We sell motion parts online to people who build small machines: routers, packers, label feeders. They keep asking for a matched AC servo kit, meaning one motor with its drive in one box, that bolts on where an 80 mm servo already sits. Plan for 20,000 pairs a year. We want to sell the pair at about 290 dollars, so it should cost us around 130 built, tested and boxed.

The motor must give 750 W at 3000 rpm: 2.39 N·m all day and 7.17 N·m in bursts. The shaft takes 335 N sideways at the middle of its free end and 167.5 N pushing in. The mounting is fixed: four M6 bolts on a 90 mm circle, a 70 h7 pilot, and a 19 h6 shaft 35 mm long with a 6 mm key. Keep the motor within 120 mm behind the mounting face. It will see dust and coolant splash, so IP65 apart from the shaft exit. The drive runs on 220 V single-phase, hangs on M5 screws in a cabinet that reaches 40 °C, and may take 55 mm of width. Our cables stay as they are: 44-way high-density D-sub for control, six-way IEEE 1394 for the encoder at the drive, and four-way and nine-way AMP plugs on short motor leads.

Most returns on the kits we resell are carrier damage: scarred shafts, and leads torn loose because people lift the motor by them. The rest is customers who can't tell what's wrong, so they must be able to read a fault and change a setting without a laptop. The pair must weigh no more than 3.3 kg, to keep the packed box in the 4 kg parcel band.

**Design reasoning**

**What the shaft asks for**

2.39 N·m at 314 rad/s is 750 W, and the burst is three times the rated torque. The side load acts 17.5 mm in front of the mounting face. A drop in transit counts too: a rotor of about 0.7 kg stopped at 100 g pushes on its bearing with 690 N, four times the working thrust.

**Direct drive or a gear**

A 3:1 planetary stage would let the magnetic stack shrink by two thirds, about 26 mm. The stage needs about that length itself, adds backlash and cost, and makes the motor turn at 9000 rpm. I drive the shaft directly.

The stator has twelve slots and the rotor ten poles. The stack is 75 mm outside, 46 mm in the bore and 38.5 mm long. With 90 turns of 0.55 mm wire on each tooth I expect 0.56 N·m/A, so rated torque takes about 4.25 A. Two coil pairs share each phase: 2.13 A in 0.238 mm² is 8.9 A/mm². Copper loss is 3 × 4.25² × 0.75 Ω = 41 W when cold.

The burst should need about 13.9 A, a crest of 19.7 A. The drive's power module allows 40 A, and its trip acts at 25 A or more. I estimate 148 V between leads at full speed and burst torque; a 310 V bus can give 310/√2 = 219 V.

**Getting the copper in**

One coil side has about 34 mm² of room and holds 21 mm² of copper. In a closed stator, a winding needle would keep a lane some 2 mm wide free in each slot. That leaves 25 mm² a side, to be filled to 85 %, more than enamelled round wire packs. So the stack is a chain of twelve teeth joined by thin hinges. It is opened flat, wound in layers, and closed.

Film wraps each coil side and moulded caps carry the end turns. A ring-shaped circuit board joins all the coils and the three leads, which replaces hand-tied joints.

The stack is shrunk into the housing with 0.1 mm interference. Aluminium outgrows steel by about 0.06 mm over 80 K, so some 0.04 mm of grip remains hot. A 2 mm dowel keys the stack as well.

**Magnets that stay put**

Twenty arc magnets sit in two rows, 3° apart, to smooth the torque. A 4.1 g magnet at 21 mm radius pulls outward with only 8.5 N at 3000 rpm, so adhesive and a glass-tape wrap hold it. The running gap is 0.5 mm.

**Holding the shaft**

The front bearing is a 6204 and the rear one a 6202, with centres 67.5 mm apart. The side load acts 29.5 mm ahead of the front centre, which gives 146 N at the rear and 481 N at the front. With the thrust, the equivalent front load is about 600 N against a 12.7 kN rating: some 50,000 hours at full speed.

Shoulders and retaining rings hold the front bearing both ways, so carrier shocks cannot shift the rotor. The rear bearing floats against a wave spring. Nominal bending stress peaks inside the front bearing, where the shaft is 20 mm in diameter: 335 N × 29.5 mm / 785 mm³ = 13 MPa. Tripled for the grooves beside it, that is 39 MPa against a fatigue limit of some 250 MPa for C45.

**One casting against splash and weight**

An extruded barrel with a separate flange needs another machined joint, seal and set of screws. At this volume and price, flange and barrel are one A380 die casting. Pilot, mounting face and bearing bore are turned in one set-up. Cast iron loses on weight: the barrel has about 11 cm² of metal over 75 mm, and in iron that alone adds 0.38 kg to an estimated 2.95 kg.

O-rings close the end shield, rear cover and lead outlet; a lip seal runs on the shaft. The corners are channelled so that the M6 heads and their key can pass.

**Knowing the angle in 33 mm**

The end shield ends 87 mm behind the mounting face. A bought encoder in its own can, typically 35 mm long, would end at 122 mm. Instead, a magnet on the shaft's tail faces a sensor on a bare board, and one moulded cover closes it at 108 mm. It is cheaper, and has no glass disc to crack in the post.

**Fitting the drive into 55 mm**

Power and control board stand on edge, in one plane, so that all external connectors reach the front in one column. The bus capacitors are 30 mm tall. Under a closed heat sink they would need 10.2 mm to the board face, 30 of can, 3.5 of air, 3 of base and 21 of fin: 68 mm. So the cans stand in a window in the sink, beside the fins, and the drive is 47.6 mm wide.

The sink is also the chassis, die-cast in A380. Only the seat of the semiconductors, the earth tab and one post are milled. Its fins run vertically, and so far there is no fan to fail. The braking resistor lies among the fins, where it can be changed without taking the shell off.

**Live parts and customers' fingers**

A flame-retardant PC-ABS shell slides over the chassis and snaps on. A lamp shows while the bus is charged. Five digits and four keys sit behind a hinged cover.

**Leads that get pulled**

A crimped ferrule on the power lead bears on a wall inside its outlet, so the pull bypasses the solder joints. On the encoder lead, a cable tie squeezes a rubber neck onto the sheath. A soft cap covers the shaft and key until installation.

**Building and servicing**

The stator is wound, varnished and shrunk into the bare housing, then the power cores are soldered while the bore is still empty. The front bearing follows when the housing has cooled, then rotor, seal, end shield and encoder. Four screws open the encoder cover, and slack in the wires lets it lift off.

In the drive, boards go onto the chassis from one side, then the shell, display cover, warning label and terminal plug from the front.

**Check against the brief**

- Torque and speed: current and voltage have margin on paper; the winding's temperature at 2.39 N·m all day has still to be worked out; to be tested.
- Shaft loads: met by calculation, about 50,000 hours.
- Mounting sizes and cable connectors: met, with 6.5 mm holes on a 90 mm circle, a 70 h7 pilot, a 19 h6 shaft 35 mm long with a 6 mm key, M5 feet and the four connectors named.
- Motor length: met, 108 mm against 120.
- Drive width: met, 47.6 mm against 55; the fan has to stay within the 55 too.
- Weight: estimated at 2.95 kg against 3.3, without the fan; to be weighed with it.
- IP65: to be tested. The shaft has a seal but is outside the claim. The two AMP plugs have no seals and miss it: they need a closed box on the machine, and whether customers can be asked to fit one is still to be agreed.
- 40 °C cabinet: not met; to be tested once the sink has a fan. At rated torque the rectifier sheds about 2 V × 2.7 A and the module 3 × 3.8 A × 1.35 V, 21 W in all before switching losses. The sink's 0.06 m² at 6 W/m²K then runs about 58 K above the air. That is 98 °C in the cabinet, and 2.5 W more reaches the capacitors' 105 °C limit. The sink needs a fan, sized for the switching losses and the braking resistor's heat as well; its place and supply have to be worked out, with the M5 and earth screws still in reach.
- Carrier damage and lifting by the leads: protected; to be tested.
- Fault and settings without a laptop: met in hardware; firmware to be tested.
- Cost: not costed; parts and work have to be priced against the 130 dollars before release. The one-piece housing, ring board and open encoder serve it.

Weak spots: the housing thins to about 1 mm behind the bolt heads, to make room for them. Whether that wall casts soundly and carries the loads must be worked out before release; if not, the cavity inside has to narrow there. There is no holding brake, so a vertical axis drops when power goes. Such an axis needs a spring-applied brake on its own screw or shaft, fed by the machine and switched by an output on CN1. I reserve one output for this, and the firmware turns it on only while the motor is powered. The sales page and the manual rule out vertical axes without such a brake. There is no safe-torque-off input, so a stop button must open the mains contactor and the enable input. The bus takes an estimated four minutes to bleed down. So a yellow label on the drive's front, 13 mm by 46 mm, and the manual say to wait ten minutes, over twice as long, and until the lamp is out, before touching the terminals or the braking resistor.

The model that follows doesn't have the fan yet, and I won't release the kit without it.

design.py (build123d, millimetres) builds the pieces and their assembly, and ends with product, the parts list, where each made piece names the folder of its shop programs. Its other words: bodies: what moves as one, the first standing still; joins: how the copies of a body hold; joints: a tree, each at 0 in the pose drawn; after: joints that move first; holds_by: the pair that keeps a setting, or hand, or load; stops: copies that meet at the end of a range; cables: drawn only; order: each copy with the way it comes from, and how far; show: about six seconds of the product at work; stands: false if it is held, hung or bolted down; mounted: what a wall, door or bench holds; in_place: wound, tied or threaded where it sits; limbs: a latch, tab or flap that bends as part of its piece; carries: the load of its use; yearly: how many are made in a year; spec: the ratings, loads, sizes and flows of such a product; drives: what moves each axis; tools: tool points with their payload. Part 1 of 3:

FILE: design.py
"""AC servo kit: an 80 mm, 750 W motor with flying leads, and its single-phase drive."""
import math
from functools import cache

from build123d import *

# ---------------------------------------------------------------- Motor: z runs from the mounting face to the rear, the leads leave on +x
MOTOR_AT, MOTOR_YAW = (111.7, 98.8), 1  # where the middle of the mounting face lies beside the drive
FLANGE, FLANGE_T, FLANGE_R = 80, 8, 6   # IEC 80 mm servo flange
BOLT_CIRCLE, BOLT_D = 90, 6.5
PILOT_D, PILOT_H = 70, 3
FLAT, LEDGE = 24.5, 31.5                # half a flat between the corner channels; where a channel's floor meets its sides
SCALLOP = [(7, 23.8, 8), (16, 23.8, 8), (22, 24.1, 9.5), (28, 24.7, 12.5)]  # z, side, radius of the room for a bolt head
HOUSING_END, SHIELD_END, SQUARE_END, CAP_END = 83, 87, 94.5, 108
CAP_D, COVER_WALL = 68, 2
SCREW_OFF, SCREW_OUT = 21, 35.5         # body screws and cover screws, each set in a pinwheel
NOTCH_R, NOTCH_FLOOR, NOTCH_TOP = 3.9, 85, 91.5
STOCK = 0.5                             # left on cast faces that are machined
SHUT_OFF = 3                            # edges lean so far where the halves of a mould shut on each other

STATOR_D, STATOR_BORE, STACK_AT, STACK, SHEET = 75, 46, 29, 38.5, 0.35
SHEETS, STACK_END = round(STACK / SHEET), STACK_AT + STACK
SHRINK_FIT, CORE_FIT, PLUG_GRIP = 0.1, 0.05, 0.02  # stator in housing, core on shaft, each side of a plug in its socket
# The winding gives 0.56 N m/A with warm magnets. Rated torque takes 4.25 A, which is 8.9 A/mm2 and 41 W of copper loss;
# peak torque at 3000 rpm takes 13.9 A and, with the inductance, 148 V between leads.
TURNS, WIRE, COIL_OHMS, RATED_AMPS = 90, 0.55, 0.75, 4.25
SLOTS, TOOTH_W, TIP_BACK, YOKE_AT, SLOT_MOUTH = 12, 6.4, 24, 33.7, 2.4
YOKE_SLIT, YOKE_EYE, YOKE_HINGE = 0.02, 0.6, 0.5  # between the teeth the yoke is lanced as far as an eye, which leaves a hinge
PEG_D, PEG_H, STATOR_PEG_R = 1.2, 0.2, 31  # half-sheared pegs lock each sheet into the next
STATOR_PIN, STATOR_PIN_AT = (2, 5), (9.7, 65)  # a dowel under the outlet keys the stator: its size, its y and z
LINER, LINER_OUT, LINER_LAP, FLAP_ANGLE = 0.25, 2.5, 3, 17.5  # film round each coil side: how far it stands out of the stack, and laps itself
SADDLE_H, CHEEK_H, CHEEK_T, CHEEK_W = 3, (6, 9), (0.95, 1.5), (10, 11)  # the inner and the outer cheek
TAIL_AT = (29, 5.3)                     # coil ends, in the tooth's frame
RING_D, RING_BORE, BOARD_T = 72, 47, 1.6  # phase ring
RING_AT = STACK_END + CHEEK_H[1]
LEAD_ANGLES, LEAD_NOTCH = {"U": 15, "V": -45, "W": -15}, (31.5, 9)  # the notch's floor and width
POLES, CORE_D, CORE_SEAT, SKEW = 10, 38.6, 22, 3
CORE_KEY = (4, 9.9)                     # each sheet's tab runs in a groove of the shaft: its width, and its floor's radius
CORE_TAB, BALANCE_BORE = (CORE_KEY[0] / 2 - 0.04, CORE_KEY[1] + 0.1), CORE_SEAT + CORE_FIT + 0.1  # the tab's half width and tip
CORE_HOLES, CORE_HOLE_D, CORE_HOLE_R = 5, 3, 14.7
CORE_RIB = (0.9, 0.5)                   # ribs space the magnets: width and height
MAGNET_H, MAGNET_EDGE, MAGNET_ARC, BOND, WRAP = 3, 1.1, 33, 0.02, 0.18
BALANCE_D, BALANCE_T, BALANCE_HOLES, BALANCE_HOLE_R, BALANCE_HOLE_D = 41, 2.5, 10, 16.5, 3

SHAFT_D, SHAFT_OUT = 19, 35             # 19 h6, the shaft end of the 80 mm frame
END_THREAD = (6, 15)
KEY_W, KEY_L, KEY_FLOOR, KEY_ANGLE = 6, 22, 15.5, -35  # DIN 6885 key 6 x 6
FRONT_BEARING, FRONT_AT = (20, 47, 14, 28.6), 5   # 6204: bore, outside, width, inner ring
REAR_BEARING, REAR_AT = (15, 35, 11, 21.4), 74    # 6202
FRONT_END, REAR_END = FRONT_AT + FRONT_BEARING[2], REAR_AT + REAR_BEARING[2]
COLLAR_D, SHOULDER_D, STUB_D, HUB_AT, SHAFT_END = 26, 19.5, 8, 86, 93
LEAD_IN, CENTRE_D = 0.4, 3
SHAFT_GROOVE, BORE_GROOVE = (19, 1.3), (49.5, 1.85)  # DIN 471 20 and DIN 472 47
SEAL_D, SEAL_W = FRONT_BEARING[1], 6     # the seal closes the bearing's own bore
THROAT_D, BOSS_D, BOSS_END, POCKET_FLOOR, ROOM_D, RIBS = 41, 55, 21.3, 1.5, 72.6, 6
POCKET_DEPTH, POCKET = 10, [(10, 37.8), (22, 37.8), (22, 30.8)]  # they core the ridges behind the mounting face
BODY_THREAD, COVER_THREAD = (11.5, 14), (6, 8)  # depth of thread and of drill
SPIGOT_D, SPIGOT_AT, SPIGOT_GROOVE = 75.4, 79, (73, 80.2)  # O-ring 73 x 1.5: groove root and start
RIM_D, RIM_END, RIM_GROOVE = 68.4, 91.2, (66, 88.2)        # O-ring 66 x 1.5
CORD, GLAND_W, SPRING_H = 1.5, 2, 1.5
NOSE_D, NOSE_END, NOSE_HOLE = 42, 89, 26  # the end shield's nose, whose hole locates the encoder
SHIELD_SKIM, SHIELD_PAD, SHIELD_HOLES = 0.3, 2, (4.3, 3.2)
SHIELD_FITS = (REAR_BEARING[1] + 0.02, SPIGOT_D - 0.04, RIM_D - 0.4)  # bearing seat, spigot and rim
CARRIER_SCREWS = [(0, 26.8), (0, -26.8)]
EARTH_AT, EARTH_HOLE, EARTH_HOLE_D = (19, 19), (26.5, 0), 6.5  # the earth core passes the end shield with its lug, and is screwed on behind it
HUB_D, HUB_END, TARGET = 12, 97.5, (6, 3)
HUB_BORE_END, HUB_HOLE, HUB_POCKET = SHAFT_END + 0.5, 5, TARGET[0] + 0.05
CARRIER_WALL, CARRIER_DECK = 1.8, 95
ENCODER_AT, ENCODER_D, ENCODER_T, POST_R, POST_ANGLES = 99.5, 44, 1.2, 17.5, (60, 180, 300)
ENCODER_SOCKET_X = 14
DOWEL_R, DOWEL_ANGLES, DOWEL_D = 19, (120, 240), 2  # two pegs of the carrier centre the encoder board
OUTLET_FROM, OUTLET_TO, OUTLET_W, OUTLET_H = 63, 82, 26, 12.5
OUTLET_AT, OUTLET_SCREW_Y, OUTLET_SEAT = 73.5, 10, 6.5
WIRE_HOLE = 12
POWER_CABLE, ENCODER_CABLE, BUSH_D, BUSH_AT = 6.5, 4.5, 9, 6.3
OUTLET_GLAND, COLLAR_L = (WIRE_HOLE, 1), 2.2  # O-ring under the outlet, and the collar that lines the housing's hole
FERRULE, ANCHOR_AT = (6.1, 7.7, 2.5), 70.2  # bore, outside and length of the ring that is crimped on the sheath, and the wall that it bears on
BUSH_SEAT = [(BUSH_D + 0.04, OUTLET_FROM), (BUSH_D - 0.06, OUTLET_FROM + 4.5), (POWER_CABLE + 0.25, OUTLET_FROM + 4.5), (POWER_CABLE + 0.2, ANCHOR_AT), (0, ANCHOR_AT)]
OUTLET_SCREWS = [(-OUTLET_SCREW_Y, OUTLET_AT), (OUTLET_SCREW_Y, OUTLET_AT)]
OUTLET_POCKETS = [(OUTLET_FROM + 1.6, OUTLET_AT - 4.2), (OUTLET_AT + 4.2, OUTLET_TO - 1.6)]
GLAND_AT, GLAND_D = 98.5, 8
GLAND_BOSS = (14, 105)                  # width and end
PROTECTOR_FROM, PROTECTOR_TO, PROTECTOR_WALL, PROTECTOR_RIM = -39, -4, 1.2, 27
PROTECTOR_GRIP = 0.3
SHELL_L, SHELL_W, SHELL_H, SHELL_SCREW = 31, (19.4, 17.4), (9, 6.5), (27, 5.6)  # clamp shell of the encoder plug
PLUG_IN_SHELL, SHELL_SEAT, PLUG_HALF = 9.5, 3.6, 7
CLAMP_RIB = (0.3, 1)                    # height and width of the rib that bites the sheath
NECK_D, TIE_X, TIE_W = 6.6, 27, 2.5     # the encoder outlet's neck inside the cover, and the tie on it
POWER_PLUG_AT, ENCODER_PLUG_AT = (101.4, 212.3, -40), (117.5, 216.5, -44)  # x, y and heading on the floor

# ---------------------------------------------------------------- Drive: x across its front, y up it, z out from the cabinet's wall
FRONT_W, DRIVE_H = 41, 160
DEPTH, WALL, DRAFT, FRONT_RELIEF = 145, 2, 0.5, 0.5
INSIDE_R = WALL / 2                     # the shell's inside corners
PANEL_Y, PANEL_Z = 135, 141.5           # the sunken display panel
SHOULDERS = [(43.5, 137), (46, 131)]    # the right side steps out twice
SIDE_END, SIDE_SLOT = 86.5, (22, 44)
STRIP = [(25, 134.7), (40.2, 134.7), (40.2, 0.8), (32.8, 0.8), (32.8, 77.3), (25, 81.6)]
STRIP_T = 0.3
LABEL, LABEL_T = (26.1, 39.1, 85, 131), 0.2  # the warning label lies on the strip's wide part
BORDER = [(23.3, 135.5), (23.3, 80.6), (31.1, 76.3), (31.1, -0.5)]
DISPLAY_AT, DISPLAY, DIGITS, DIGIT_PITCH = (22, 151.3), (25.5, 10, 6), 5, 4.8
KEYS, KEY_X, KEY_PITCH, KEY_Y, KEY_TOP, KEY_TRAVEL = 4, 13.2, 6.2, 141.6, 143, 0.25
LATCH_X, LATCH_W = 21, 5.4
CATCH_Z, BEAD = 138, (0.65, 0.9)        # the lip under the panel; the latch's bead, and the length of its ramp
HINGE, EAR_R, EAR_T, LID_T, LID_OPEN = (157, 139.8), 2.6, 1.9, 1.5, 70
HINGE_EYE, HINGE_PIN, PIN_L, HINGE_CORD = 3.2, 3, 2.3, 1  # an O-ring 3 x 1 on each pin is squeezed by the cover's ear, and brakes it
LID_STOP, LATCH_BEND = 111, 5
EAR_IN, EAR_FLOOR, EAR_FROM = 3.1, SHOULDERS[0][1], 153.5   # notches for the cover's ears
LID_SIDE, LID_FROM, LID_TO, GRIP = 0.4, PANEL_Y + 0.3, 158.2, (32, 6, 2.3)   # the finger grip: from x, length, height
COLUMN_X = 16.5                         # the three front connectors stand in one column
DSUB_Y, DSUB_POSTS = 103.5, 47.04       # D-sub shell size 3, 44 ways
DSUB_FLANGE = DEPTH - WALL - 0.8
DSUB_LOCKS = [(DSUB_Y + side * 23.55, DSUB_FLANGE - 4.94) for side in (-1, 1)]  # its board locks
LINK_Y = 69                             # IEEE 1394 socket, six ways
WAYS, PITCH, STRIP_Y, HEADER_Z, PLUG_TOP, LINK_TOP = 11, 5.08, 7, 133, 156.5, 160
STRIP_MID = STRIP_Y + PITCH * (WAYS - 1) / 2
PLUG_LEDGE = (1.3, 151, 1)              # the plug's ledge: how far it stands out, its top, and the test hole of each way
LINK_W, LINK_T, LINK_SPAN, LINK_LEG, LINK_R = 2.4, 0.8, 7.6, 12, 1
LINK_SLEEVE = 0.25
LAMP_AT = (6.9, 49.8)
VENT_X, VENT_W, VENT_ROWS = (4, 8.5, 13, 17.5), 2, [(28, 54), (59, 85), (92, 122)]
PLATE_T, PLATE_OUT, FOOT_W, FOOT_OUT, FOOT_X, FOOT_Y, FOOT_SLOT = 4, 1.2, 13, 14.5, 5.6, 10.7, 5.5  # the slot takes M5
TOP_FOOT = (26, 42)                     # across the diagonal from the lower one
PLATE_FALL = 0.4                        # draft of the back plate's top, each way from the base
SINK_IN = 2.4                           # the heat sink's ends, inside the shell
BASE_X, RAISED_X, BASE_T, FIN_TIP, DECK_TOP = 21.5, 29, 3, 45.5, 127
FINS, FIN_Z, FIN_PITCH, FIN_T, FIN_DRAFT, RISER = 10, 10.7, 8.2, 1.5, 2, 6
TAB_X, TAB_OUT, TAB_TOP, TAB_T = (23.5, 44.5), 15, 48, 6
ARCH_TOP, ARCH_END = 134, 98            # the deck rises round the capacitors
WALL_EDGES = (TAB_X[0] - 0.8, RAISED_X + BASE_T)  # the end walls stop short of the fins
EARTH_SCREWS, WASHER_T = [(29, -9.3), (39.5, -9.3)], 1
BARB_X, BARB_Z, BARB, SHELL_PLAY = (11, 17), 16, 0.8, 0.2
GUSSET_TOP = 24                         # at the barb's right side
DECK_WINDOW, WINDOW_DRAFT = (100, 127, 95, 119), 3
RIM_Z = PLATE_T - PLATE_FALL            # the shell's rim stands on the back plate
BACKING_RIBS, BACKING_RIB = (40, 80, 120), (3, 5.6)  # they back the shell's left wall: their places, width and top
BOARD_X = 8.6                           # underside of power and control board, whose x and y are the drive's y and z
BOARD_FACE, STANDOFF = BOARD_X + BOARD_T, 9
SEAT_X = BOARD_FACE + STANDOFF
POWER_OUTLINE = [(3, 6.5), (157, 6.5), (157, 90), (82, 90), (82, 114.5), (71.5, 125), (62, 125), (62, 141.5), (3, 141.5)]
CONTROL_OUTLINE = [(88.5, 95), (157, 95), (157, 131.5), (131, 131.5), (131, 142.2), (64.3, 142.2), (64.3, 131), (75, 131), (88.5, 117.5)]  # 6.5 from all that is live
EARTH_BOSS, SCREEN_BOSS = (7, 122), (134, 123)  # their screws earth the two boards
POWER_SCREWS = [EARTH_BOSS, (46, 125.5), (7.5, 54), (92, 11), (153, 11), (152, 69)]
CONTROL_SCREWS = [(92.5, 99), (87, 125), (152, 108), SCREEN_BOSS]
BOSS_THREAD = (7.5, 9.5)                # depth of thread and of drill
MODULE_AT, MODULE_SCREWS, BRIDGE_AT, ACCESS_D = (32, 32), 39, (76, 32), 7
SEAT = (8.5, 89, 20, 44)                # milled seat of module and bridge
FILM_T, FILM = 0.4, (11.5, 147, 7, 58)
MODULE_ROWS, MODULE_FIRST, BRIDGE_LEADS, BRAKE_PINS = 25.2, 20.85, 15.5, [(0, -3.96), (0, 3.96)]  # leads of the bought parts
MODULE_PINS = ([0, 2.35, 5.95, 8.3, 10.65, 14.25, 16.6, 20.2, 22.55, 24.9, 28.5, 30.85, 34.45, 36.8, 39.15, 41.5], [0.25, 4.95, 9.65, 14.35, 20.85, 27.35, 32.05, 36.75, 41.45])
CAPACITORS, CAPACITOR, CAN_GAP = [(27.5, 107), (64, 107)], (35, 30), 3.5  # the cans are live, and the deck keeps so much air round them
RELAY_AT, TRANSFORMER_AT, BRAKE_SOCKET_AT = (86, 84.6), (116, 77), (27.5, 72.2)
RESISTOR_Y, RESISTOR, RESISTOR_SCREWS, RESISTOR_PAD, BAY = 98, (60, 20, 8), 68, 2.5, (16, 140)
GROMMET_D, GROMMET_BORE = 15, 10        # the resistor's plug passes the bare hole, and its two wires the bore
BRAKE_PLUG_L = 11.8                     # JST VH, three ways
FLEX_X, FLEX_Y, FLEX_WAYS = 140, (82, 100), 20
PANEL_BOARD, PANEL_BOARD_Z, PANEL_SCREW = (4.5, 38.3, 131.5, 157.4), 132.4, (30, 135.2)
PANEL_HEADER = (12.5, 146, 6)           # x, y and ways of the header under the display board
PANEL_POST = (7, 7.4, 118)              # the post under the display board: width, length, foot
SWITCH_H = 3.2

tan = lambda degrees: math.tan(math.radians(degrees))
polar = lambda r, degrees: (r * math.cos(math.radians(degrees)), r * math.sin(math.radians(degrees)))
pinwheel = lambda x, y: [(x, y), (-y, x), (-x, -y), (y, -x)]
mirrored = lambda points: points + [(x, -y) for x, y in reversed(points)]
UP = (Align.CENTER, Align.CENTER, Align.MIN)
BODY_SCREWS, COVER_SCREWS = pinwheel(-SCREW_OFF, SCREW_OUT), pinwheel(SCREW_OFF, SCREW_OUT)
BOLTS = [polar(BOLT_CIRCLE / 2, 45 + 90 * k) for k in range(4)]
POSTS = [polar(POST_R, a) for a in POST_ANGLES]
FIN_LEVELS = [FIN_Z + k * FIN_PITCH for k in range(FINS)]
SEAT_SCREWS = [(MODULE_AT[0] - MODULE_SCREWS / 2, MODULE_AT[1]), (MODULE_AT[0] + MODULE_SCREWS / 2, MODULE_AT[1]), BRIDGE_AT]
RESISTOR_HOLES = [(RESISTOR_Y + s * RESISTOR_SCREWS / 2, BRAKE_SOCKET_AT[1]) for s in (-1, 1)]
KEY_XS = [KEY_X + k * KEY_PITCH for k in range(KEYS)]
TOOTH_ANGLES = [360 / SLOTS * (k + 0.5) for k in range(SLOTS)]  # a slot, not a tooth, faces the outlet
TAIL_R, TAIL_ANGLE = math.hypot(*TAIL_AT), math.degrees(math.atan2(TAIL_AT[1], TAIL_AT[0]))
TAILS = [polar(TAIL_R, a + s * TAIL_ANGLE) for a in TOOTH_ANGLES for s in (-1, 1)]
LEAD_PADS = {phase: polar(TAIL_R, a) for phase, a in LEAD_ANGLES.items()}
EYE_R = (STATOR_D + SHRINK_FIT - YOKE_EYE) / 2 - YOKE_HINGE
STATOR_PEGS, ROTOR_PEGS = [polar(STATOR_PEG_R, a) for a in TOOTH_ANGLES], [polar(BALANCE_HOLE_R, 360 / CORE_HOLES * (k + 0.5)) for k in range(CORE_HOLES)]
STATOR_NOTCHES = [(FLANGE / 2 - STATOR_PIN[1] - 0.2, FLANGE / 2 - 2, *[STATOR_PIN_AT[0] + s * (STATOR_PIN[0] / 2 + 0.05) for s in (-1, 1)]),
                  (-EYE_R - 2, YOKE_EYE / 2 - EYE_R + 0.05, -0.6, 0.6)]  # one for the dowel, and one that cuts the twelfth hinge away
RIB_ANGLES = [360 / POLES * (k + 0.5) + SKEW / 2 for k in range(POLES)]
DOWELS = [polar(DOWEL_R, a) for a in DOWEL_ANGLES]
TAP_DRILL = {3: 2.5, 4: 3.3, 6: 5}
lean = lambda z: (DEPTH - z) * tan(DRAFT)   # how far the shell's walls have spread at z


def outline(points, plane=Plane.XY):
    """A sketch through points (x, y), or (x, y, corner radius)."""
    with BuildSketch(plane) as sketch:
        with BuildLine():
            Polyline(*[p[:2] for p in points], close=True)
        make_face()
        for x, y, r in (p for p in points if len(p) > 2):
            fillet(sketch.vertices().sort_by_distance((x, y, 0))[0], r)
    return sketch.sketch


def half_section(points):
    """The sketch of a turned shape: points (diameter, z)."""
    return outline([(p[0] / 2, *p[1:]) for p in points], Plane.XZ)


def panel(x0, x1, y0, y1, plane=Plane.XY, r=0):
    return outline([(x, y, r) if r else (x, y) for x, y in ((x0, y0), (x1, y0), (x1, y1), (x0, y1))], plane)


def discs(places, d, plane=Plane.XY):
    with BuildSketch(plane) as sketch:
        with Locations(*places):
            Circle(d / 2)
    return sketch.sketch


def tapped_hole(d, thread, depth):
    """The sketch of a blind tapped hole, from z = 0 down."""
    core = TAP_DRILL[d]
    return half_section([(0, 0), (d, 0), (d, -thread), (core, -thread), (core, -depth), (0, -depth - core / 2 * tan(20))])


level = Plane.XY.offset
across = Plane.YZ.offset                # local x and y are y and z
along = lambda y: Plane.XZ.offset(-y)   # local x and y are x and z; the normal is -y


# ================================================================ Motor
def body_outline(z, inset=0):
    """The square with its four corner channels."""
    side, flat, ledge = FLANGE / 2 - inset, FLAT - inset, LEDGE - inset * tan(22.5)
    corner = [(side, flat, 1), (ledge, flat, 1.5), (flat, ledge, 1.5), (flat, side, 1)]
    return outline([(*pinwheel(x, y)[k], r) for k in range(4) for x, y, r in corner], level(z))


def head_notches(z):
    """Open seats for the heads of the body screws."""
    with BuildSketch(level(z)) as sketch:
        for k, (x, y) in enumerate(BODY_SCREWS):
            with Locations(Location((x, y), 90 * k)):
                Circle(NOTCH_R)
                with Locations((NOTCH_R, 0)):
                    Rectangle(12, 8, align=(Align.MAX, Align.MIN))
                with Locations((0, -NOTCH_R)):
                    Rectangle(8, 8, align=(Align.MAX, Align.MIN))
    return sketch.sketch


flange_pockets = lambda: [outline([(*pinwheel(x, side * y)[k], 1.3) for x, y in POCKET[::-side]], level(-STOCK)) for k in range(4) for side in (1, -1)]


@cache
def housing_casting():
    far = FLANGE / 2 + 5
    with BuildPart() as channel:
        extrude(outline([(far, FLAT), (LEDGE, FLAT, 1.5), (FLAT, LEDGE, 1.5), (FLAT, far), (far, far)], level(SCALLOP[1][0])), HOUSING_END, dir=(0, 0, 1))
        loft([outline([(far, w), (w, w, r), (w, far), (far, far)], level(z)) for z, w, r in SCALLOP], ruled=True)
        split(bisect_by=Plane((*BOLTS[0], FLANGE_T), z_dir=(tan(1), tan(1), 1)), keep=Keep.TOP)
    bore, seat, rear = STATOR_D - 2 * 0.3, FRONT_BEARING[1] - 2 * 0.3, HOUSING_END + STOCK
    room = [(0, -PILOT_H - STOCK), (seat, -PILOT_H - STOCK), (seat - 1, FRONT_END - STOCK), (THROAT_D + 0.2, FRONT_END - STOCK), (THROAT_D, BOSS_END), (BOSS_D - 6, BOSS_END),
            (BOSS_D - 1, BOSS_END - 2.5, 0.8), (BOSS_D + 0.5, POCKET_FLOOR, 1.5), (ROOM_D - 1.4, POCKET_FLOOR, 1.5),
            (ROOM_D, STACK_AT + STOCK), (bore - 1, STACK_AT + STOCK), (bore, STACK_END + 1), (SPIGOT_D - 0.9, STACK_END + 2), (SPIGOT_D - 0.6, rear), (0, rear)]
    with BuildPart() as casting:
        extrude(panel(-FLANGE / 2, FLANGE / 2, -FLANGE / 2, FLANGE / 2, level(-STOCK), FLANGE_R), rear + STOCK, dir=(0, 0, 1))
        revolve(half_section([(0, -PILOT_H - STOCK), (PILOT_D + 0.8, -PILOT_H - STOCK), (PILOT_D + 1.2, -STOCK), (0, -STOCK)]))
        with PolarLocations(0, 4):
            add(channel.part, mode=Mode.SUBTRACT)
        revolve(half_section(room), mode=Mode.SUBTRACT)
        for pocket in flange_pockets():
            extrude(pocket, POCKET_DEPTH + STOCK, taper=2, mode=Mode.SUBTRACT)
        extrude(discs(BOLTS, BOLT_D - 0.6, level(-STOCK)), FLANGE_T + STOCK + 0.2, taper=2, mode=Mode.SUBTRACT)
        # ribs from the bearing boss to the wall
        for k in range(RIBS):
            extrude(outline([(POCKET_FLOOR - 1, -1.7), (BOSS_END - 6, -1.1), (BOSS_END - 6, 1.1), (POCKET_FLOOR - 1, 1.7)],
                            Plane((*polar(BOSS_D / 2 - 1.5, 360 / RIBS * k), 0), x_dir=(0, 0, 1), z_dir=(*polar(1, 360 / RIBS * k), 0))), (ROOM_D - BOSS_D) / 2 + 1.7, dir=(*polar(1, 360 / RIBS * k), 0))
    return casting.part


def make_motor_housing():
    seat, (groove, groove_w), rear = FRONT_BEARING[1], BORE_GROOVE, HOUSING_END
    with BuildPart() as housing:
        add(housing_casting())
        # mounting face and pilot, 70 h7
        revolve(half_section([(0, -5), (120, -5), (120, 0), (PILOT_D - 0.01, 0), (PILOT_D - 0.01, -PILOT_H + 0.5), (PILOT_D - 1.01, -PILOT_H), (0, -PILOT_H)]), mode=Mode.SUBTRACT)
        # one bore for seal and bearing, open to the front, and the ring's groove
        revolve(half_section([(0, -PILOT_H), (seat + 1, -PILOT_H), (seat, -PILOT_H + 0.5), (seat, FRONT_AT - groove_w), (groove, FRONT_AT - groove_w), (groove, FRONT_AT), (seat, FRONT_AT),
                              (seat, FRONT_END), (0, FRONT_END)]), mode=Mode.SUBTRACT)
        # seats of stator and end shield, and the rear face
        revolve(half_section([(0, STACK_AT), (STATOR_D, STACK_AT), (STATOR_D, STACK_END + 0.5), (SPIGOT_D, STACK_END + 1.5), (SPIGOT_D, rear - 0.8), (SPIGOT_D + 0.8, rear),
                              (120, rear), (120, rear + 2), (0, rear + 2)]), mode=Mode.SUBTRACT)
        extrude(discs(BOLTS, BOLT_D), FLANGE_T + 1, mode=Mode.SUBTRACT)
        for d, depths, places in ((4, BODY_THREAD, BODY_SCREWS), (3, COVER_THREAD, COVER_SCREWS)):
            for x, y in places:
                revolve(Pos(x, y, rear) * tapped_hole(d, *depths), Axis((x, y, 0), (0, 0, 1)), mode=Mode.SUBTRACT)
        extrude(discs([(0, OUTLET_AT)], WIRE_HOLE, across(FLANGE / 2)), -6, mode=Mode.SUBTRACT)
        extrude(discs(OUTLET_SCREWS, 3, across(FLANGE / 2)), -6, mode=Mode.SUBTRACT)
        extrude(discs([STATOR_PIN_AT], STATOR_PIN[0], across(FLANGE / 2)), -6, mode=Mode.SUBTRACT)
    return housing.part


@cache
def shield_casting():
    front, rear, seat, floor = HOUSING_END - SHIELD_SKIM, SHIELD_END + SHIELD_SKIM, REAR_BEARING[1] - 0.7, REAR_END + SPRING_H
    with BuildPart() as casting:
        loft([body_outline(front), body_outline(rear, 0.12)])
        extrude(head_notches(NOTCH_FLOOR), 4, mode=Mode.SUBTRACT)
        extrude(discs([(0, 0)], 66, level(front)), 6, mode=Mode.SUBTRACT)
        # spigot, web, bearing boss, nose and the cover's rim
        revolve(half_section([(SPIGOT_D + 1, front), (SPIGOT_D + 0.7, SPIGOT_AT), (SPIGOT_D - 7, SPIGOT_AT), (SPIGOT_D - 7.5, HOUSING_END, 1), (42.5, HOUSING_END, 1), (41.5, REAR_AT), (seat, REAR_AT),
                              (seat - 0.8, floor - 0.4), (NOSE_HOLE - 0.7, floor - 0.4), (NOSE_HOLE - 1, NOSE_END), (NOSE_D - 0.2, NOSE_END, 0.6), (NOSE_D, SHIELD_END),
                              (61.5, SHIELD_END, 0.8), (62, RIM_END), (RIM_D + 0.5, RIM_END), (RIM_D + 0.8, rear), (SPIGOT_D - 3, rear), (SPIGOT_D - 3, front)]))
        extrude(discs(CARRIER_SCREWS, 7, level(HOUSING_END)), -SHIELD_PAD, taper=3)
        extrude(discs([EARTH_AT], 6.5, level(SHIELD_END)), SHIELD_PAD, taper=3)
    return casting.part


def make_end_shield():
    (seat, spigot, rim), floor = SHIELD_FITS, REAR_END + SPRING_H
    (root, at), (rim_root, rim_at) = SPIGOT_GROOVE, RIM_GROOVE
    with BuildPart() as shield:
        add(shield_casting())
        revolve(half_section([(spigot - 1, SPIGOT_AT), (spigot, SPIGOT_AT + 0.5), (spigot, at), (root, at), (root, at + GLAND_W), (spigot, at + GLAND_W), (spigot, HOUSING_END),
                              (100, HOUSING_END), (100, SPIGOT_AT)]), mode=Mode.SUBTRACT)
        revolve(half_section([(0, REAR_AT), (seat + 1, REAR_AT), (seat, REAR_AT + 0.5), (seat, floor), (NOSE_HOLE, floor), (NOSE_HOLE, NOSE_END), (0, NOSE_END)]), mode=Mode.SUBTRACT)
        revolve(half_section([(rim - 1, RIM_END), (rim, RIM_END - 0.5), (rim, rim_at + GLAND_W), (rim_root, rim_at + GLAND_W), (rim_root, rim_at), (rim, rim_at), (rim, SHIELD_END),
                              (100, SHIELD_END), (100, RIM_END)]), mode=Mode.SUBTRACT)
        for places, d in zip((BODY_SCREWS, COVER_SCREWS, CARRIER_SCREWS + [EARTH_AT], [EARTH_HOLE]), (*SHIELD_HOLES, 3, EARTH_HOLE_D)):
            extrude(discs(places, d, level(HOUSING_END - SHIELD_PAD)), 8, mode=Mode.SUBTRACT)
    return shield.part


gland_hole = lambda: discs([(0, GLAND_AT)], GLAND_D - 0.1, across(CAP_D / 2 - COVER_WALL - 1))


def make_encoder_cover():
    skin, inside = 1.6, CAP_D - 2 * COVER_WALL
    hollow = [(32.4, 15.6), (34.8, 9.5), (36, 3), (36, -3), (34.6, -10.5), (31.4, -17.6), (FLANGE / 2 - skin, -17.6), (FLANGE / 2 - skin, 15.6)]
    with BuildPart() as cover:
        loft([body_outline(SHIELD_END), body_outline(SQUARE_END, 0.13)])
        revolve(half_section([(0, SQUARE_END), (CAP_D + 0.2, SQUARE_END), (CAP_D - 0.2, CAP_END, 1.5), (0, CAP_END)]))
        extrude(panel(inside / 2 - 1, FLANGE / 2 - 0.2, -GLAND_BOSS[0] / 2, GLAND_BOSS[0] / 2, level(SQUARE_END), 1), GLAND_BOSS[1] - SQUARE_END, taper=0.6)
        revolve(half_section([(0, SHIELD_END), (RIM_D + 1, SHIELD_END), (RIM_D + 0.04, SHIELD_END + 0.8), (RIM_D - 0.06, SQUARE_END - COVER_WALL), (inside + 0.2, SQUARE_END - COVER_WALL),
                              (inside - 0.2, CAP_END - COVER_WALL, 1), (0, CAP_END - COVER_WALL)]), mode=Mode.SUBTRACT)
        for k in range(4):
            extrude(outline([pinwheel(x, y)[k] for x, y in hollow], level(SHIELD_END)), SQUARE_END - COVER_WALL - SHIELD_END, taper=1, mode=Mode.SUBTRACT)
        extrude(head_notches(SHIELD_END), NOTCH_TOP - SHIELD_END, taper=SHUT_OFF, mode=Mode.SUBTRACT)
        extrude(discs(COVER_SCREWS, 3.4, level(SHIELD_END)), SQUARE_END - SHIELD_END, taper=0.6, mode=Mode.SUBTRACT)
        extrude(gland_hole(), 10, taper=-0.5, mode=Mode.SUBTRACT)
    return cover.part


def slot_outline():
    """One slot about the x axis, as points: the mouth reaches into the bore."""
    turn = lambda u, v: (u * math.cos(a := -math.pi / SLOTS) - v * math.sin(a), u * math.sin(a) + v * math.cos(a))
    edge = TIP_BACK * tan(180 / SLOTS) - SLOT_MOUTH / 2 / math.cos(math.pi / SLOTS)
    side = [(STATOR_BORE / 2 - 1, -SLOT_MOUTH / 2), turn(TIP_BACK, edge), turn(TIP_BACK, TOOTH_W / 2), turn(YOKE_AT, TOOTH_W / 2)]
    return side + [(YOKE_AT / math.cos(math.pi / SLOTS), 0)] + [(x, -y) for x, y in reversed(side)]


def make_stator_lamination():
    """A chain of twelve teeth: the stack is opened flat at its one free joint, each tooth is wound in layers, and it is closed again."""
    with BuildPart() as lamination:
        with BuildSketch():
            Circle((STATOR_D + SHRINK_FIT) / 2)
            Circle(STATOR_BORE / 2, mode=Mode.SUBTRACT)
            with PolarLocations(0, SLOTS):
                Polygon(*slot_outline(), align=None, mode=Mode.SUBTRACT)
            with PolarLocations(EYE_R, SLOTS):
                Circle(YOKE_EYE / 2, mode=Mode.SUBTRACT)
                Rectangle(EYE_R - YOKE_AT, YOKE_SLIT, align=(Align.MAX, Align.CENTER), mode=Mode.SUBTRACT)
            for notch in STATOR_NOTCHES:
                add(panel(*notch, r=0.2), mode=Mode.SUBTRACT)
        extrude(amount=SHEET)
        extrude(discs(STATOR_PEGS, PEG_D, level(SHEET)), PEG_H)
        extrude(discs(STATOR_PEGS, PEG_D), PEG_H, mode=Mode.SUBTRACT)
    return lamination.part


flap = lambda u, layers: YOKE_AT * tan(180 / SLOTS) - (YOKE_AT - u) * tan(FLAP_ANGLE) - layers * (LINER + 0.04)  # so many layers in from the outside of a liner's long flap


def liner_path():
    """The middle of the film, in the tooth's frame: short flap, tip, flank, yoke and long flap."""
    tip, flank, yoke = TIP_BACK + LINER / 2, (TOOTH_W + LINER) / 2, YOKE_AT - LINER / 2
    short, long = TIP_BACK + LINER_LAP, TIP_BACK + 2.5 * LINER
    return [(short, flap(short, -0.5)), (tip, flap(tip, -0.5)), (tip, flank), (yoke, flank), (yoke, flap(yoke, 0.5)), (long, flap(long, 0.5))]


def make_slot_liner():
    """It wraps one side of a coil in one length, and so parts it from the steel and from the next coil; z = 0 is the middle of the stack."""
    with BuildPart() as liner:
        with BuildSketch(level(-STACK / 2 - LINER_OUT)):
            with BuildLine():
                FilletPolyline(*liner_path(), radius=1.5 * LINER)
            trace(line_width=LINER)
        extrude(amount=STACK + 2 * LINER_OUT, dir=(0, 0, 1))
    return liner.part


def make_tooth_insulator():
    """The cap on one end of a tooth, which carries the end turns: x is radial, z = 0 the end of the stack."""
    neck = TOOTH_W / 2
    with BuildPart() as insulator:
        extrude(outline([(-neck, 0), (neck, 0), (neck - 0.05, SADDLE_H, 1), (0.05 - neck, SADDLE_H, 1)], across(TIP_BACK - 0.3)), YOKE_AT - TIP_BACK + 0.6, dir=(1, 0, 0))
        for start, h, t, w in zip((TIP_BACK - CHEEK_T[0], YOKE_AT), CHEEK_H, CHEEK_T, CHEEK_W):
            extrude(panel(start, start + t, -w / 2, w / 2), h, taper=0.6)
        extrude(discs([(STATOR_PEG_R, 0)], PEG_D + 0.3), 2 * PEG_H, mode=Mode.SUBTRACT)
    return insulator.part


def make_coil():
    """The turns on one tooth; z = 0 is the middle of the stack. Neighbouring teeth are wound in opposite senses."""
    neck, half = TOOTH_W / 2 + LINER + 0.02, STACK / 2 + SADDLE_H
    ends = (TIP_BACK + LINER + 0.02, YOKE_AT - LINER - 0.02)
    turns = lambda u: panel(-(w := flap(u, 1)), w, -(half + w - neck), half + w - neck, across(u), w - neck + 0.5)
    with BuildPart() as coil:
        loft([turns(u) for u in ends])
        extrude(panel(-neck, neck, -half, half, across(ends[0]), 0.5), ends[1] - ends[0], dir=(1, 0, 0), mode=Mode.SUBTRACT)
        chamfer(coil.faces().filter_by(Axis.X).edges(), LINER)
        extrude(discs([(TAIL_AT[0], -TAIL_AT[1]), TAIL_AT], WIRE, level(STACK / 2)), CHEEK_H[1] + BOARD_T + 0.3)
    return coil.part


def make_dowel(d, length):
    with BuildPart() as dowel:
        Cylinder(d / 2, length, align=UP)
        chamfer(dowel.edges().filter_by(GeomType.CIRCLE), d / 10)
    return dowel.part


def make_phase_ring():
    with BuildPart() as ring:
        with BuildSketch():
            Circle(RING_D / 2)
            Circle(RING_BORE / 2, mode=Mode.SUBTRACT)
            with Locations(*TAILS):
                Circle(0.4, mode=Mode.SUBTRACT)
            add(panel(LEAD_NOTCH[0], RING_D, -LEAD_NOTCH[1] / 2, LEAD_NOTCH[1] / 2, r=1), mode=Mode.SUBTRACT)
        extrude(amount=BOARD_T)
    return ring.part


SEATS = [(SHAFT_D - 0.006, -SHAFT_OUT, -PILOT_H - 0.5), (FRONT_BEARING[0] + 0.01, -PILOT_H - 0.5, FRONT_END), (COLLAR_D, FRONT_END, STACK_AT - BALANCE_T),
         (CORE_SEAT + CORE_FIT, STACK_AT - BALANCE_T, REAR_AT - 1), (SHOULDER_D, REAR_AT - 1, REAR_AT), (REAR_BEARING[0] + 0.01, REAR_AT, HUB_AT), (STUB_D - BOND, HUB_AT, SHAFT_END)]  # diameter, from, to
RELIEF_W, RELIEFS = 1.1, [(FRONT_BEARING[0] - 0.4, FRONT_END - 1.1), (CORE_SEAT - 0.3, STACK_AT - BALANCE_T), (REAR_BEARING[0] - 0.4, REAR_AT), (STUB_D - 0.4, HUB_AT)]  # for the grinding wheel: root and start


def shaft_profile(stock=0):
    """Diameter and z along the shaft, with a lead-in on each seat; stock is left on the seats that are ground."""
    points = []
    for d, start, end in SEATS:
        extra = 0 if d in (COLLAR_D, SHOULDER_D) else stock
        points += [(d - 2 * LEAD_IN, start), (d + extra, start + LEAD_IN + extra / 2)] if start < STACK_AT - BALANCE_T else [(d + extra, start)]
        points += [(d + extra, end - LEAD_IN - extra / 2), (d - 2 * LEAD_IN, end)] if end > FRONT_END else [(d + extra, end)]
    return points


def keyway(y, play=0):
    w = KEY_W / 2 + play
    with BuildSketch(Plane((y, 0, 0), x_dir=(0, 0, 1), z_dir=(1, 0, 0))) as sketch:
        with Locations((KEY_L - SHAFT_OUT - KEY_W / 2, 0)):
            Circle(w)
            Rectangle(KEY_L - KEY_W / 2, 2 * w, align=(Align.MAX, Align.CENTER))
    return sketch.sketch


def make_shaft():
    (groove, width), (thread, deep) = SHAFT_GROOVE, END_THREAD
    with BuildPart() as shaft:
        revolve(half_section([(0, -SHAFT_OUT), *shaft_profile(), (0, SHAFT_END)]))
        for root, z, w in [(groove, FRONT_AT - width, width)] + [(*relief, RELIEF_W) for relief in RELIEFS]:
            revolve(half_section([(root, z), (root + 2, z), (root + 2, z + w), (root, z + w)]), mode=Mode.SUBTRACT)
        revolve(half_section([(0, SHAFT_END), (CENTRE_D, SHAFT_END), (0, SHAFT_END - CENTRE_D / 2 / tan(30))]), mode=Mode.SUBTRACT)
        revolve(Pos(0, 0, -SHAFT_OUT) * Rot(180, 0, 0) * tapped_hole(thread, deep, deep + 3.5), mode=Mode.SUBTRACT)
        revolve(half_section([(0, -SHAFT_OUT), (7, -SHAFT_OUT), (0, -SHAFT_OUT + 3.5 / tan(30))]), mode=Mode.SUBTRACT)
        extrude(keyway(KEY_FLOOR - SHAFT_D / 2), 5, mode=Mode.SUBTRACT)
        with BuildSketch(across(CORE_KEY[1])):
            with Locations((0, (STACK_AT + REAR_AT) / 2)):
                SlotCenterToCenter(REAR_AT - STACK_AT, CORE_KEY[0], rotation=90)
        extrude(amount=2, mode=Mode.SUBTRACT)
    return shaft.part


def make_key():
    with BuildPart() as key:
        extrude(keyway(KEY_FLOOR - SHAFT_D / 2, 0.01), KEY_W)
        chamfer(key.faces().sort_by(Axis.X)[-1].edges(), 0.3)
    return key.part


def make_rotor_lamination():
    """Its ribs stand half the skew off its tab, and the front half of the core is turned over."""
    with BuildPart() as lamination:
        with BuildSketch():
            Circle(CORE_D / 2)
            with PolarLocations(CORE_D / 2, POLES, start_angle=RIB_ANGLES[0]):
                RectangleRounded(2 * CORE_RIB[1], CORE_RIB[0], 0.2)
            Circle(CORE_SEAT / 2, mode=Mode.SUBTRACT)
            add(panel(CORE_TAB[1], CORE_SEAT / 2 + 1, -CORE_TAB[0], CORE_TAB[0], r=0.3))
            with PolarLocations(CORE_HOLE_R, CORE_HOLES):
                Circle(CORE_HOLE_D / 2, mode=Mode.SUBTRACT)
        extrude(amount=SHEET)
        extrude(discs(ROTOR_PEGS, PEG_D, level(SHEET)), PEG_H)
        extrude(discs(ROTOR_PEGS, PEG_D), PEG_H, mode=Mode.SUBTRACT)
    return lamination.part


def make_balancing_ring():
    with BuildPart() as ring:
        with BuildSketch():
            Circle(BALANCE_D / 2)
            Circle(BALANCE_BORE / 2, mode=Mode.SUBTRACT)
            with PolarLocations(BALANCE_HOLE_R, BALANCE_HOLES):
                Circle(BALANCE_HOLE_D / 2, mode=Mode.SUBTRACT)
        extrude(amount=BALANCE_T)
    return ring.part


def make_magnet():
    """A loaf-shaped arc: the thin edges smooth the torque."""
    r, half = CORE_D / 2 + BOND, MAGNET_ARC / 2
    with BuildPart() as magnet:
        with BuildSketch():
            with BuildLine():
                ThreePointArc(polar(r, -half), (r, 0), polar(r, half))
                Line(polar(r, half), polar(r + MAGNET_EDGE, half))
                ThreePointArc(polar(r + MAGNET_EDGE, half), (r + MAGNET_H, 0), polar(r + MAGNET_EDGE, -half))
                Line(polar(r + MAGNET_EDGE, -half), polar(r, -half))
            make_face()
        extrude(amount=STACK / 2)
    return magnet.part


def sleeve(bore, outside, length, edge=0):
    with BuildPart() as tube:
        Cylinder(outside / 2, length, align=UP)
        Cylinder(bore / 2, length, align=UP, mode=Mode.SUBTRACT)
        if edge:
            chamfer(tube.edges().filter_by(GeomType.CIRCLE), edge)
    return tube.part


MAGNET_ANGLES = [360 / POLES * k + (row - 0.5) * SKEW for row in (0, 1) for k in range(POLES)]
MAGNET_PLACES = [Pos(0, 0, k // POLES * STACK / 2) * Rot(0, 0, a) for k, a in enumerate(MAGNET_ANGLES)]


def make_magnet_wrap():
    """Glass tape, and the resin that fills the valleys under it."""
    with BuildPart() as wrap:
        add(sleeve(CORE_D + 2 * (BOND + MAGNET_EDGE + 0.6), CORE_D + 2 * (BOND + MAGNET_H + WRAP), STACK))
        with Locations(*MAGNET_PLACES):
            add(make_magnet(), mode=Mode.SUBTRACT)
    return wrap.part


def raceway(bearing, play=0):
    """The track that the balls sweep."""
    bore, outside, width, inner = bearing
    ball = 0.27 * (outside - bore)
    with BuildSketch(Plane.XZ) as track:
        with Locations((inner / 2 + 0.3 * ball, width / 2)):
            Circle(ball / 2 - play)
    return track.sketch


def make_inner_ring(bearing):
    with BuildPart() as ring:
        add(sleeve(bearing[0], bearing[3], bearing[2], 0.3))
        revolve(raceway(bearing), mode=Mode.SUBTRACT)
    return ring.part


def make_outer_ring(bearing):
    """With its balls and seals."""
    bore, outside, width, inner = bearing
    race = outside - (inner - bore) * 0.75
    with BuildPart() as ring:
        revolve(half_section([(inner + 0.1, 0.4), (race, 0.4), (race, 0), (outside - 1, 0), (outside, 0.5), (outside, width - 0.5), (outside - 1, width), (race, width), (race, width - 0.4), (inner + 0.1, width - 0.4)]))
        revolve(raceway(bearing, 0.01))
    return ring.part


def make_bore_ring():
    """DIN 472, 47 x 1.75."""
    eyes = [polar(20.6, -14), polar(20.6, 14)]
    with BuildPart() as ring:
        with BuildSketch():
            Circle(BORE_GROOVE[0] / 2)
            with Locations((0.8, 0)):
                Circle(BORE_GROOVE[0] / 2 - 3.6, mode=Mode.SUBTRACT)
            with Locations(*eyes):
                Circle(2.6)
                Circle(1.25, mode=Mode.SUBTRACT)
            Rectangle(30, 6, align=(Align.MIN, Align.CENTER), mode=Mode.SUBTRACT)
        extrude(amount=1.75)
    return ring.part


def make_shaft_ring():
    """DIN 471, 20 x 1.2."""
    eyes = [polar(11.6, -14), polar(11.6, 14)]
    with BuildPart() as ring:
        with BuildSketch():
            with Locations((-0.5, 0)):
                Circle(SHAFT_GROOVE[0] / 2 + 2.1)
            with Locations(*eyes):
                Circle(2)
                Circle(1, mode=Mode.SUBTRACT)
            Circle(SHAFT_GROOVE[0] / 2, mode=Mode.SUBTRACT)
            Rectangle(20, 2, align=(Align.MIN, Align.CENTER), mode=Mode.SUBTRACT)
        extrude(amount=1.2)
    return ring.part


def make_wave_spring():
    """A single-turn wave spring as fitted; free it stands 3 high."""
    t, d, bore = 0.45, REAR_BEARING[1] - 0.4, 30.4
    wave = [(x, (SPRING_H - t) / 2 * (1 + math.cos(x * math.pi / 11))) for x in (5.5 * k for k in range(-4, 5))]
    with BuildPart() as spring:
        with BuildSketch(Plane.XZ):
            with BuildLine():
                low = Spline(*wave, tangents=((1, 0), (1, 0)))
                high = Spline(*[(x, z + t) for x, z in wave], tangents=((1, 0), (1, 0)))
                Line(low @ 0, high @ 0)
                Line(low @ 1, high @ 1)
            make_face()
        extrude(amount=d, both=True)
        Cylinder(d / 2, 10, mode=Mode.INTERSECT)
        Cylinder(bore / 2, 10, mode=Mode.SUBTRACT)
    return spring.part


def make_lip_seal():
    d = FRONT_BEARING[0]
    with BuildPart() as seal:
        revolve(half_section([(d + 1, 0), (SEAL_D - 0.6, 0), (SEAL_D + 0.06, 0.4), (SEAL_D + 0.06, SEAL_W - 0.6), (SEAL_D - 0.6, SEAL_W), (SEAL_D - 2.8, SEAL_W), (SEAL_D - 2.8, 1.4),
                              (d + 3.6, 1.4), (d + 3.6, SEAL_W - 0.6), (d + 1, SEAL_W - 0.6), (d, SEAL_W - 1.4), (d, SEAL_W - 1.7), (d + 1.6, 1.4)]))
    return seal.part


def make_o_ring(bore, cord):
    with BuildPart() as ring:
        Torus((bore + cord) / 2, cord / 2)
    return ring.part


def make_encoder_hub():
    pocket = HUB_POCKET
    with BuildPart() as hub:
        revolve(half_section([(STUB_D + 0.6, HUB_AT), (HUB_D - 0.6, HUB_AT), (HUB_D, HUB_AT + 0.3), (HUB_D, HUB_END - 0.3), (HUB_D - 0.6, HUB_END), (pocket + 0.4, HUB_END), (pocket, HUB_END - 0.2),
                              (pocket, HUB_END - TARGET[1]), (HUB_HOLE, HUB_END - TARGET[1]), (HUB_HOLE, HUB_BORE_END), (STUB_D, HUB_BORE_END), (STUB_D, HUB_AT + 0.3)]))
    return hub.part


def make_encoder_magnet():
    with BuildPart() as magnet:
        Cylinder(TARGET[0] / 2, TARGET[1], align=UP)
        chamfer(magnet.edges().filter_by(GeomType.CIRCLE), 0.2)
    return magnet.part


def make_encoder_carrier():
    inside, spigot, under = NOSE_D + 0.6, NOSE_HOLE - 0.1, CARRIER_DECK - CARRIER_WALL
    outside = inside + 2 * CARRIER_WALL
    with BuildPart() as carrier:
        with BuildSketch(level(SHIELD_END)):
            SlotCenterToCenter(2 * CARRIER_SCREWS[0][1], 7, rotation=90)
            with Locations(*CARRIER_SCREWS):
                Circle(1.7, mode=Mode.SUBTRACT)
        extrude(amount=2)
        revolve(half_section([(0, SHIELD_END), (outside, SHIELD_END), (outside - 0.4, CARRIER_DECK, 1.5), (0, CARRIER_DECK)]))
        extrude(discs(POSTS, 4.8, level(CARRIER_DECK)), ENCODER_AT - CARRIER_DECK, taper=1)
        extrude(discs(DOWELS, 3, level(CARRIER_DECK)), ENCODER_AT - CARRIER_DECK - 0.2, taper=1)
        extrude(discs(DOWELS, DOWEL_D - 0.1, level(CARRIER_DECK)), ENCODER_AT + ENCODER_T + 0.6 - CARRIER_DECK)
        chamfer(carrier.faces().group_by(Axis.Z)[-1].edges(), 0.3)
        revolve(half_section([(spigot - 0.6, SHIELD_END), (inside, SHIELD_END), (inside - 0.3, under, 0.8), (spigot + 0.3, under, 0.5), (spigot, NOSE_END + 0.3), (spigot, SHIELD_END + 0.5)]), mode=Mode.SUBTRACT)
        extrude(discs([(0, 0)], spigot - 3, level(SHIELD_END)), CARRIER_DECK - SHIELD_END, taper=1, mode=Mode.SUBTRACT)
        extrude(discs(POSTS, 1.8, level(ENCODER_AT)), -8, mode=Mode.SUBTRACT)
    return carrier.part

def make_encoder_board():
    with BuildPart() as board:
        with BuildSketch():
            Circle(ENCODER_D / 2)
            with Locations(*POSTS):
                Circle(1.2, mode=Mode.SUBTRACT)
            with Locations(*DOWELS):
                Circle(DOWEL_D / 2, mode=Mode.SUBTRACT)
        extrude(amount=ENCODER_T)
    return board.part


def make_encoder_socket():
    """JST GH, four ways, side entry; its mouth looks along +x."""
    with BuildPart() as socket:
        Box(4.2, 8.2, 4.2, align=UP)
        extrude(panel(-3.2, 3.2, 0.6, 3.6, across(2.1)), -3, mode=Mode.SUBTRACT)
    return socket.part


def make_encoder_board_plug():
    with BuildPart() as plug:
        extrude(panel(-3.2 - PLUG_GRIP, 3.2 + PLUG_GRIP, 0.6, 3.6, across(-0.9)), 5.7)
    return plug.part


def wire_chamber():
    with BuildSketch(across(-COLLAR_L)) as chamber:
        with Locations((0, OUTLET_AT)):
            Circle(WIRE_HOLE / 2 - 0.95)
        with Locations((0, ANCHOR_AT - 0.11)):
            Rectangle(WIRE_HOLE, 3, align=(Align.CENTER, Align.MAX), mode=Mode.SUBTRACT)
    return chamber.sketch


def make_power_outlet():
    """x = 0 lies on the housing."""
    h, w, (bore, cord) = OUTLET_H, OUTLET_W / 2, OUTLET_GLAND
    with BuildPart() as outlet:
        extrude(panel(-w, w, OUTLET_FROM, OUTLET_TO, across(0), 1.5), h, taper=1)
        extrude(outline([(h - 4, OUTLET_TO), (h, OUTLET_TO - 2.5), (h, OUTLET_TO)], along(0)), w, both=True, mode=Mode.SUBTRACT)
        with BuildSketch(across(h)):
            with Locations((-w - 3, OUTLET_AT), (w + 3, OUTLET_AT)):
                SlotCenterToCenter(2 * (w + 3 - OUTLET_SCREW_Y), 6.2)
        extrude(amount=OUTLET_SEAT - h, taper=1, mode=Mode.SUBTRACT)
        extrude(discs(OUTLET_SCREWS, 3.3, across(0)), h - 5, taper=0.5, mode=Mode.SUBTRACT)
        # O-ring groove, collar, wire chamber with the flat for the ferrule, and cored corners
        extrude(discs([(0, OUTLET_AT)], bore + 2 * cord + 0.7, across(0)), 0.8 * cord, mode=Mode.SUBTRACT)
        extrude(discs([(0, OUTLET_AT)], WIRE_HOLE - 0.15, across(cord)), -cord - COLLAR_L, taper=0.8)
        extrude(wire_chamber(), COLLAR_L + h - 2, taper=0.5, mode=Mode.SUBTRACT)
        for side in (-1, 1):
            for z0, z1 in OUTLET_POCKETS:
                extrude(panel(*sorted((side * 7.5, side * (w - 1.7))), z0, z1, across(0), 0.6), h - 2 if z0 < OUTLET_AT else h - 5, dir=(1, 0, 0), taper=1, mode=Mode.SUBTRACT)
        revolve(Pos(BUSH_AT, 0, 0) * half_section([(0, OUTLET_FROM), *BUSH_SEAT]), Axis((BUSH_AT, 0, 0), (0, 0, 1)), mode=Mode.SUBTRACT)
    return outlet.part


def make_power_bush():
    """Squeezed between the lead's sheath and the outlet, it seals; the ferrule takes the pull."""
    with BuildPart() as bush:
        revolve(half_section([(POWER_CABLE, 0), (BUSH_D + 0.4, 0), (BUSH_D + 0.4, 3.8), (BUSH_D - 0.4, 4.3), (POWER_CABLE, 4.3)]))
    return bush.part


def make_encoder_outlet():
    """The rubber strain relief: z = 0 lies on the cover's boss, +z points outward and +x to the rear."""
    through = FLANGE / 2 - 0.2 - (CAP_D / 2 - COVER_WALL)
    with BuildPart() as outlet:
        extrude(panel(-3.9, 6.5, -6.8, 6.8, r=1), 3, taper=2)
        extrude(panel(-6.5, 6, -6.2, 6.2, level(3), 1.5), 4.2, taper=4)
        revolve(half_section([(0, 0), (GLAND_D + 0.6, 0), (GLAND_D + 0.6, -through - 0.3), (GLAND_D + 1.5, -through - 0.3), (NECK_D, -through - 2.5),
                              (NECK_D, -through - 3 - TIE_W), (0, -through - 3 - TIE_W)]))
        Cylinder(ENCODER_CABLE / 2, 40, mode=Mode.SUBTRACT)
    return outlet.part


def make_cable_tie():
    """It squeezes the outlet's neck onto the encoder lead."""
    bore = NECK_D - 0.4
    with BuildPart() as tie:
        add(sleeve(bore, bore + 2, TIE_W))
        extrude(panel(-2, 2, -bore / 2 - 3.5, -bore / 2 - 0.5, r=0.5), TIE_W)
    return tie.part


def make_earth_lug():
    with BuildPart() as lug:
        with BuildSketch():
            Circle(2.8)
            Rectangle(9, 2.8, align=(Align.MIN, Align.CENTER))
            Circle(1.6, mode=Mode.SUBTRACT)
        extrude(amount=0.8)
        with Locations(Location((7, 0, 1.5), (0, 90, 0))):
            Cylinder(1.5, 4)
    return lug.part


def make_shaft_protector():
    """Its land grips the end of the shaft; the channel passes over the key."""
    wall, tip, mouth, key_top, grip = PROTECTOR_WALL, PROTECTOR_FROM, PROTECTOR_TO, KEY_FLOOR - SHAFT_D / 2 + KEY_W, SHAFT_D - PROTECTOR_GRIP
    channel = lambda z, out: panel(0, key_top + out, -KEY_W / 2 - out, KEY_W / 2 + out, level(z), 0.3 + out)
    with BuildPart() as protector:
        revolve(half_section([(0, tip), (grip + 2 * wall, tip, 1.2), (grip + 2 * wall + 0.8, mouth - 1), (PROTECTOR_RIM, mouth - 1), (PROTECTOR_RIM, mouth), (0, mouth)]))
        loft([channel(tip, 0.1 + wall), channel(mouth, 0.8 + wall)])
        revolve(half_section([(0, tip + wall), (grip - 0.15, tip + wall, 0.5), (grip, 1 - SHAFT_OUT), (grip, 2 - SHAFT_OUT), (grip + 0.7, mouth - 0.6), (grip + 1.5, mouth), (0, mouth)]), mode=Mode.SUBTRACT)
        loft([channel(tip + wall, 0.1), channel(mouth, 0.8)], mode=Mode.SUBTRACT)
    return protector.part


def make_lead_plug(rows):
    """AMP Mini-Universal MATE-N-LOK plug, rows x rows at 4.2: its rear is at x = 0, it points to -x, and the latch is on +z."""
    half, body, nose = rows * 2.1 + 0.7, 15, 8.5
    with BuildPart() as plug:
        extrude(panel(-half, half, -half, half, across(0), 0.4), -body)
        extrude(panel(-half - 1, half + 1, -half, half, across(0), 0.4) if rows > 2 else panel(-half, half, -half - 1, half + 1, across(0), 0.4), -1.5)
        with BuildSketch(across(-body)):
            with GridLocations(4.2, 4.2, rows, rows):
                RectangleRounded(3.7, 3.7, 0.6)
                Circle(1.1, mode=Mode.SUBTRACT)
        extrude(amount=-nose)
        with BuildSketch(across(0)):
            with GridLocations(4.2, 4.2, rows, rows):
                Rectangle(3.2, 3.2)
        extrude(amount=-5, mode=Mode.SUBTRACT)
        latch = [(-12, 0), (-12, 1.6), (-5.5, 2.2), (-5.5, 3.3), (-18.5, 3.5), (-21.5, 2.2), (-21.5, 1.4), (-18, 0.4), (-18, 1.9), (-14.5, 1.9), (-14.5, 0)]
        extrude(outline([(x, half + z) for x, z in latch], along(0)), 2, both=True)
    return plug.part


SHELL_PLAN = mirrored([(0, -SHELL_W[0] / 2), (12, -SHELL_W[0] / 2), (21, -SHELL_W[1] / 2), (SHELL_L, -SHELL_W[1] / 2)])


def plug_shell_body():
    """Its two open ends lean."""
    height, inset = SHELL_H[0], SHELL_H[0] * tan(SHUT_OFF)
    with BuildPart() as body:
        extrude(outline(SHELL_PLAN), height, taper=1)
        extrude(outline([(0, 0), (SHELL_L, 0), (SHELL_L - inset, height), (inset, height)], along(0)), SHELL_W[0], both=True, mode=Mode.INTERSECT)
    return body.part


def make_plug_shell():
    """Half of the clamp shell, z = 0 its parting: two alike close round plug and lead, each with one screw and one nut."""
    front_w, (front_h, rear_h), (screw_x, screw_y), half = SHELL_W[0], SHELL_H, SHELL_SCREW, PLUG_HALF
    with BuildPart() as shell:
        add(plug_shell_body())
        extrude(outline([(12, front_h), (21, rear_h), (SHELL_L, rear_h), (SHELL_L, front_h)], along(0)), front_w, both=True, mode=Mode.SUBTRACT)
        extrude(panel(-1, PLUG_IN_SHELL, -half - 0.15, half + 0.15), half, taper=0.6, mode=Mode.SUBTRACT)
        extrude(panel(PLUG_IN_SHELL - 1.65, PLUG_IN_SHELL + 0.1, -half - 1.15, half + 1.15), half, taper=0.6, mode=Mode.SUBTRACT)
        with BuildSketch(level(half - 1)):
            Rectangle(9, 6.4)
        extrude(amount=4, mode=Mode.SUBTRACT)
        extrude(panel(-1, PLUG_IN_SHELL - 2.8, -front_w, front_w), 0.8, mode=Mode.SUBTRACT)
        # wire chamber and the clamp for the sheath
        loft([panel(PLUG_IN_SHELL - 1, 23.2, -6.3, 6.3), panel(PLUG_IN_SHELL - 1, 23, -6.2, 6.2, level(rear_h - 1.8))], mode=Mode.SUBTRACT)
        extrude(outline([(PLUG_IN_SHELL - 1, rear_h - 2), (20.5, rear_h - 2), (20.5, rear_h - 1.8), (12, half), (PLUG_IN_SHELL - 1, half)], along(0)), 6.1, both=True, mode=Mode.SUBTRACT)
        extrude(discs([(0, 0)], ENCODER_CABLE - 2 * CLAMP_RIB[0], across(22)), 10, mode=Mode.SUBTRACT)
        for way in (-1, 1):
            extrude(discs([(0, 0)], ENCODER_CABLE, across(screw_x + way * CLAMP_RIB[1] / 2)), way * 4.5, mode=Mode.SUBTRACT)
        extrude(discs([(screw_x, screw_y), (screw_x, -screw_y)], 2.2), rear_h, mode=Mode.SUBTRACT)
        extrude(discs([(screw_x, screw_y)], 4.3, level(SHELL_SEAT + 1)), 3, mode=Mode.SUBTRACT)
        with BuildSketch(level(SHELL_SEAT)):
            with Locations((screw_x, -screw_y)):
                RegularPolygon(2.02, 6, major_radius=False)
        extrude(amount=3, mode=Mode.SUBTRACT)
    return shell.part


def make_shrink_sleeve():
    with BuildPart() as tube:
        revolve(half_section([(4.9, 0), (5.7, 0), (5.7, 2.5), (POWER_CABLE + 0.9, 4.5), (POWER_CABLE + 0.9, 18), (POWER_CABLE, 18), (POWER_CABLE, 4.7), (4.9, 2.7)]))
    return tube.part
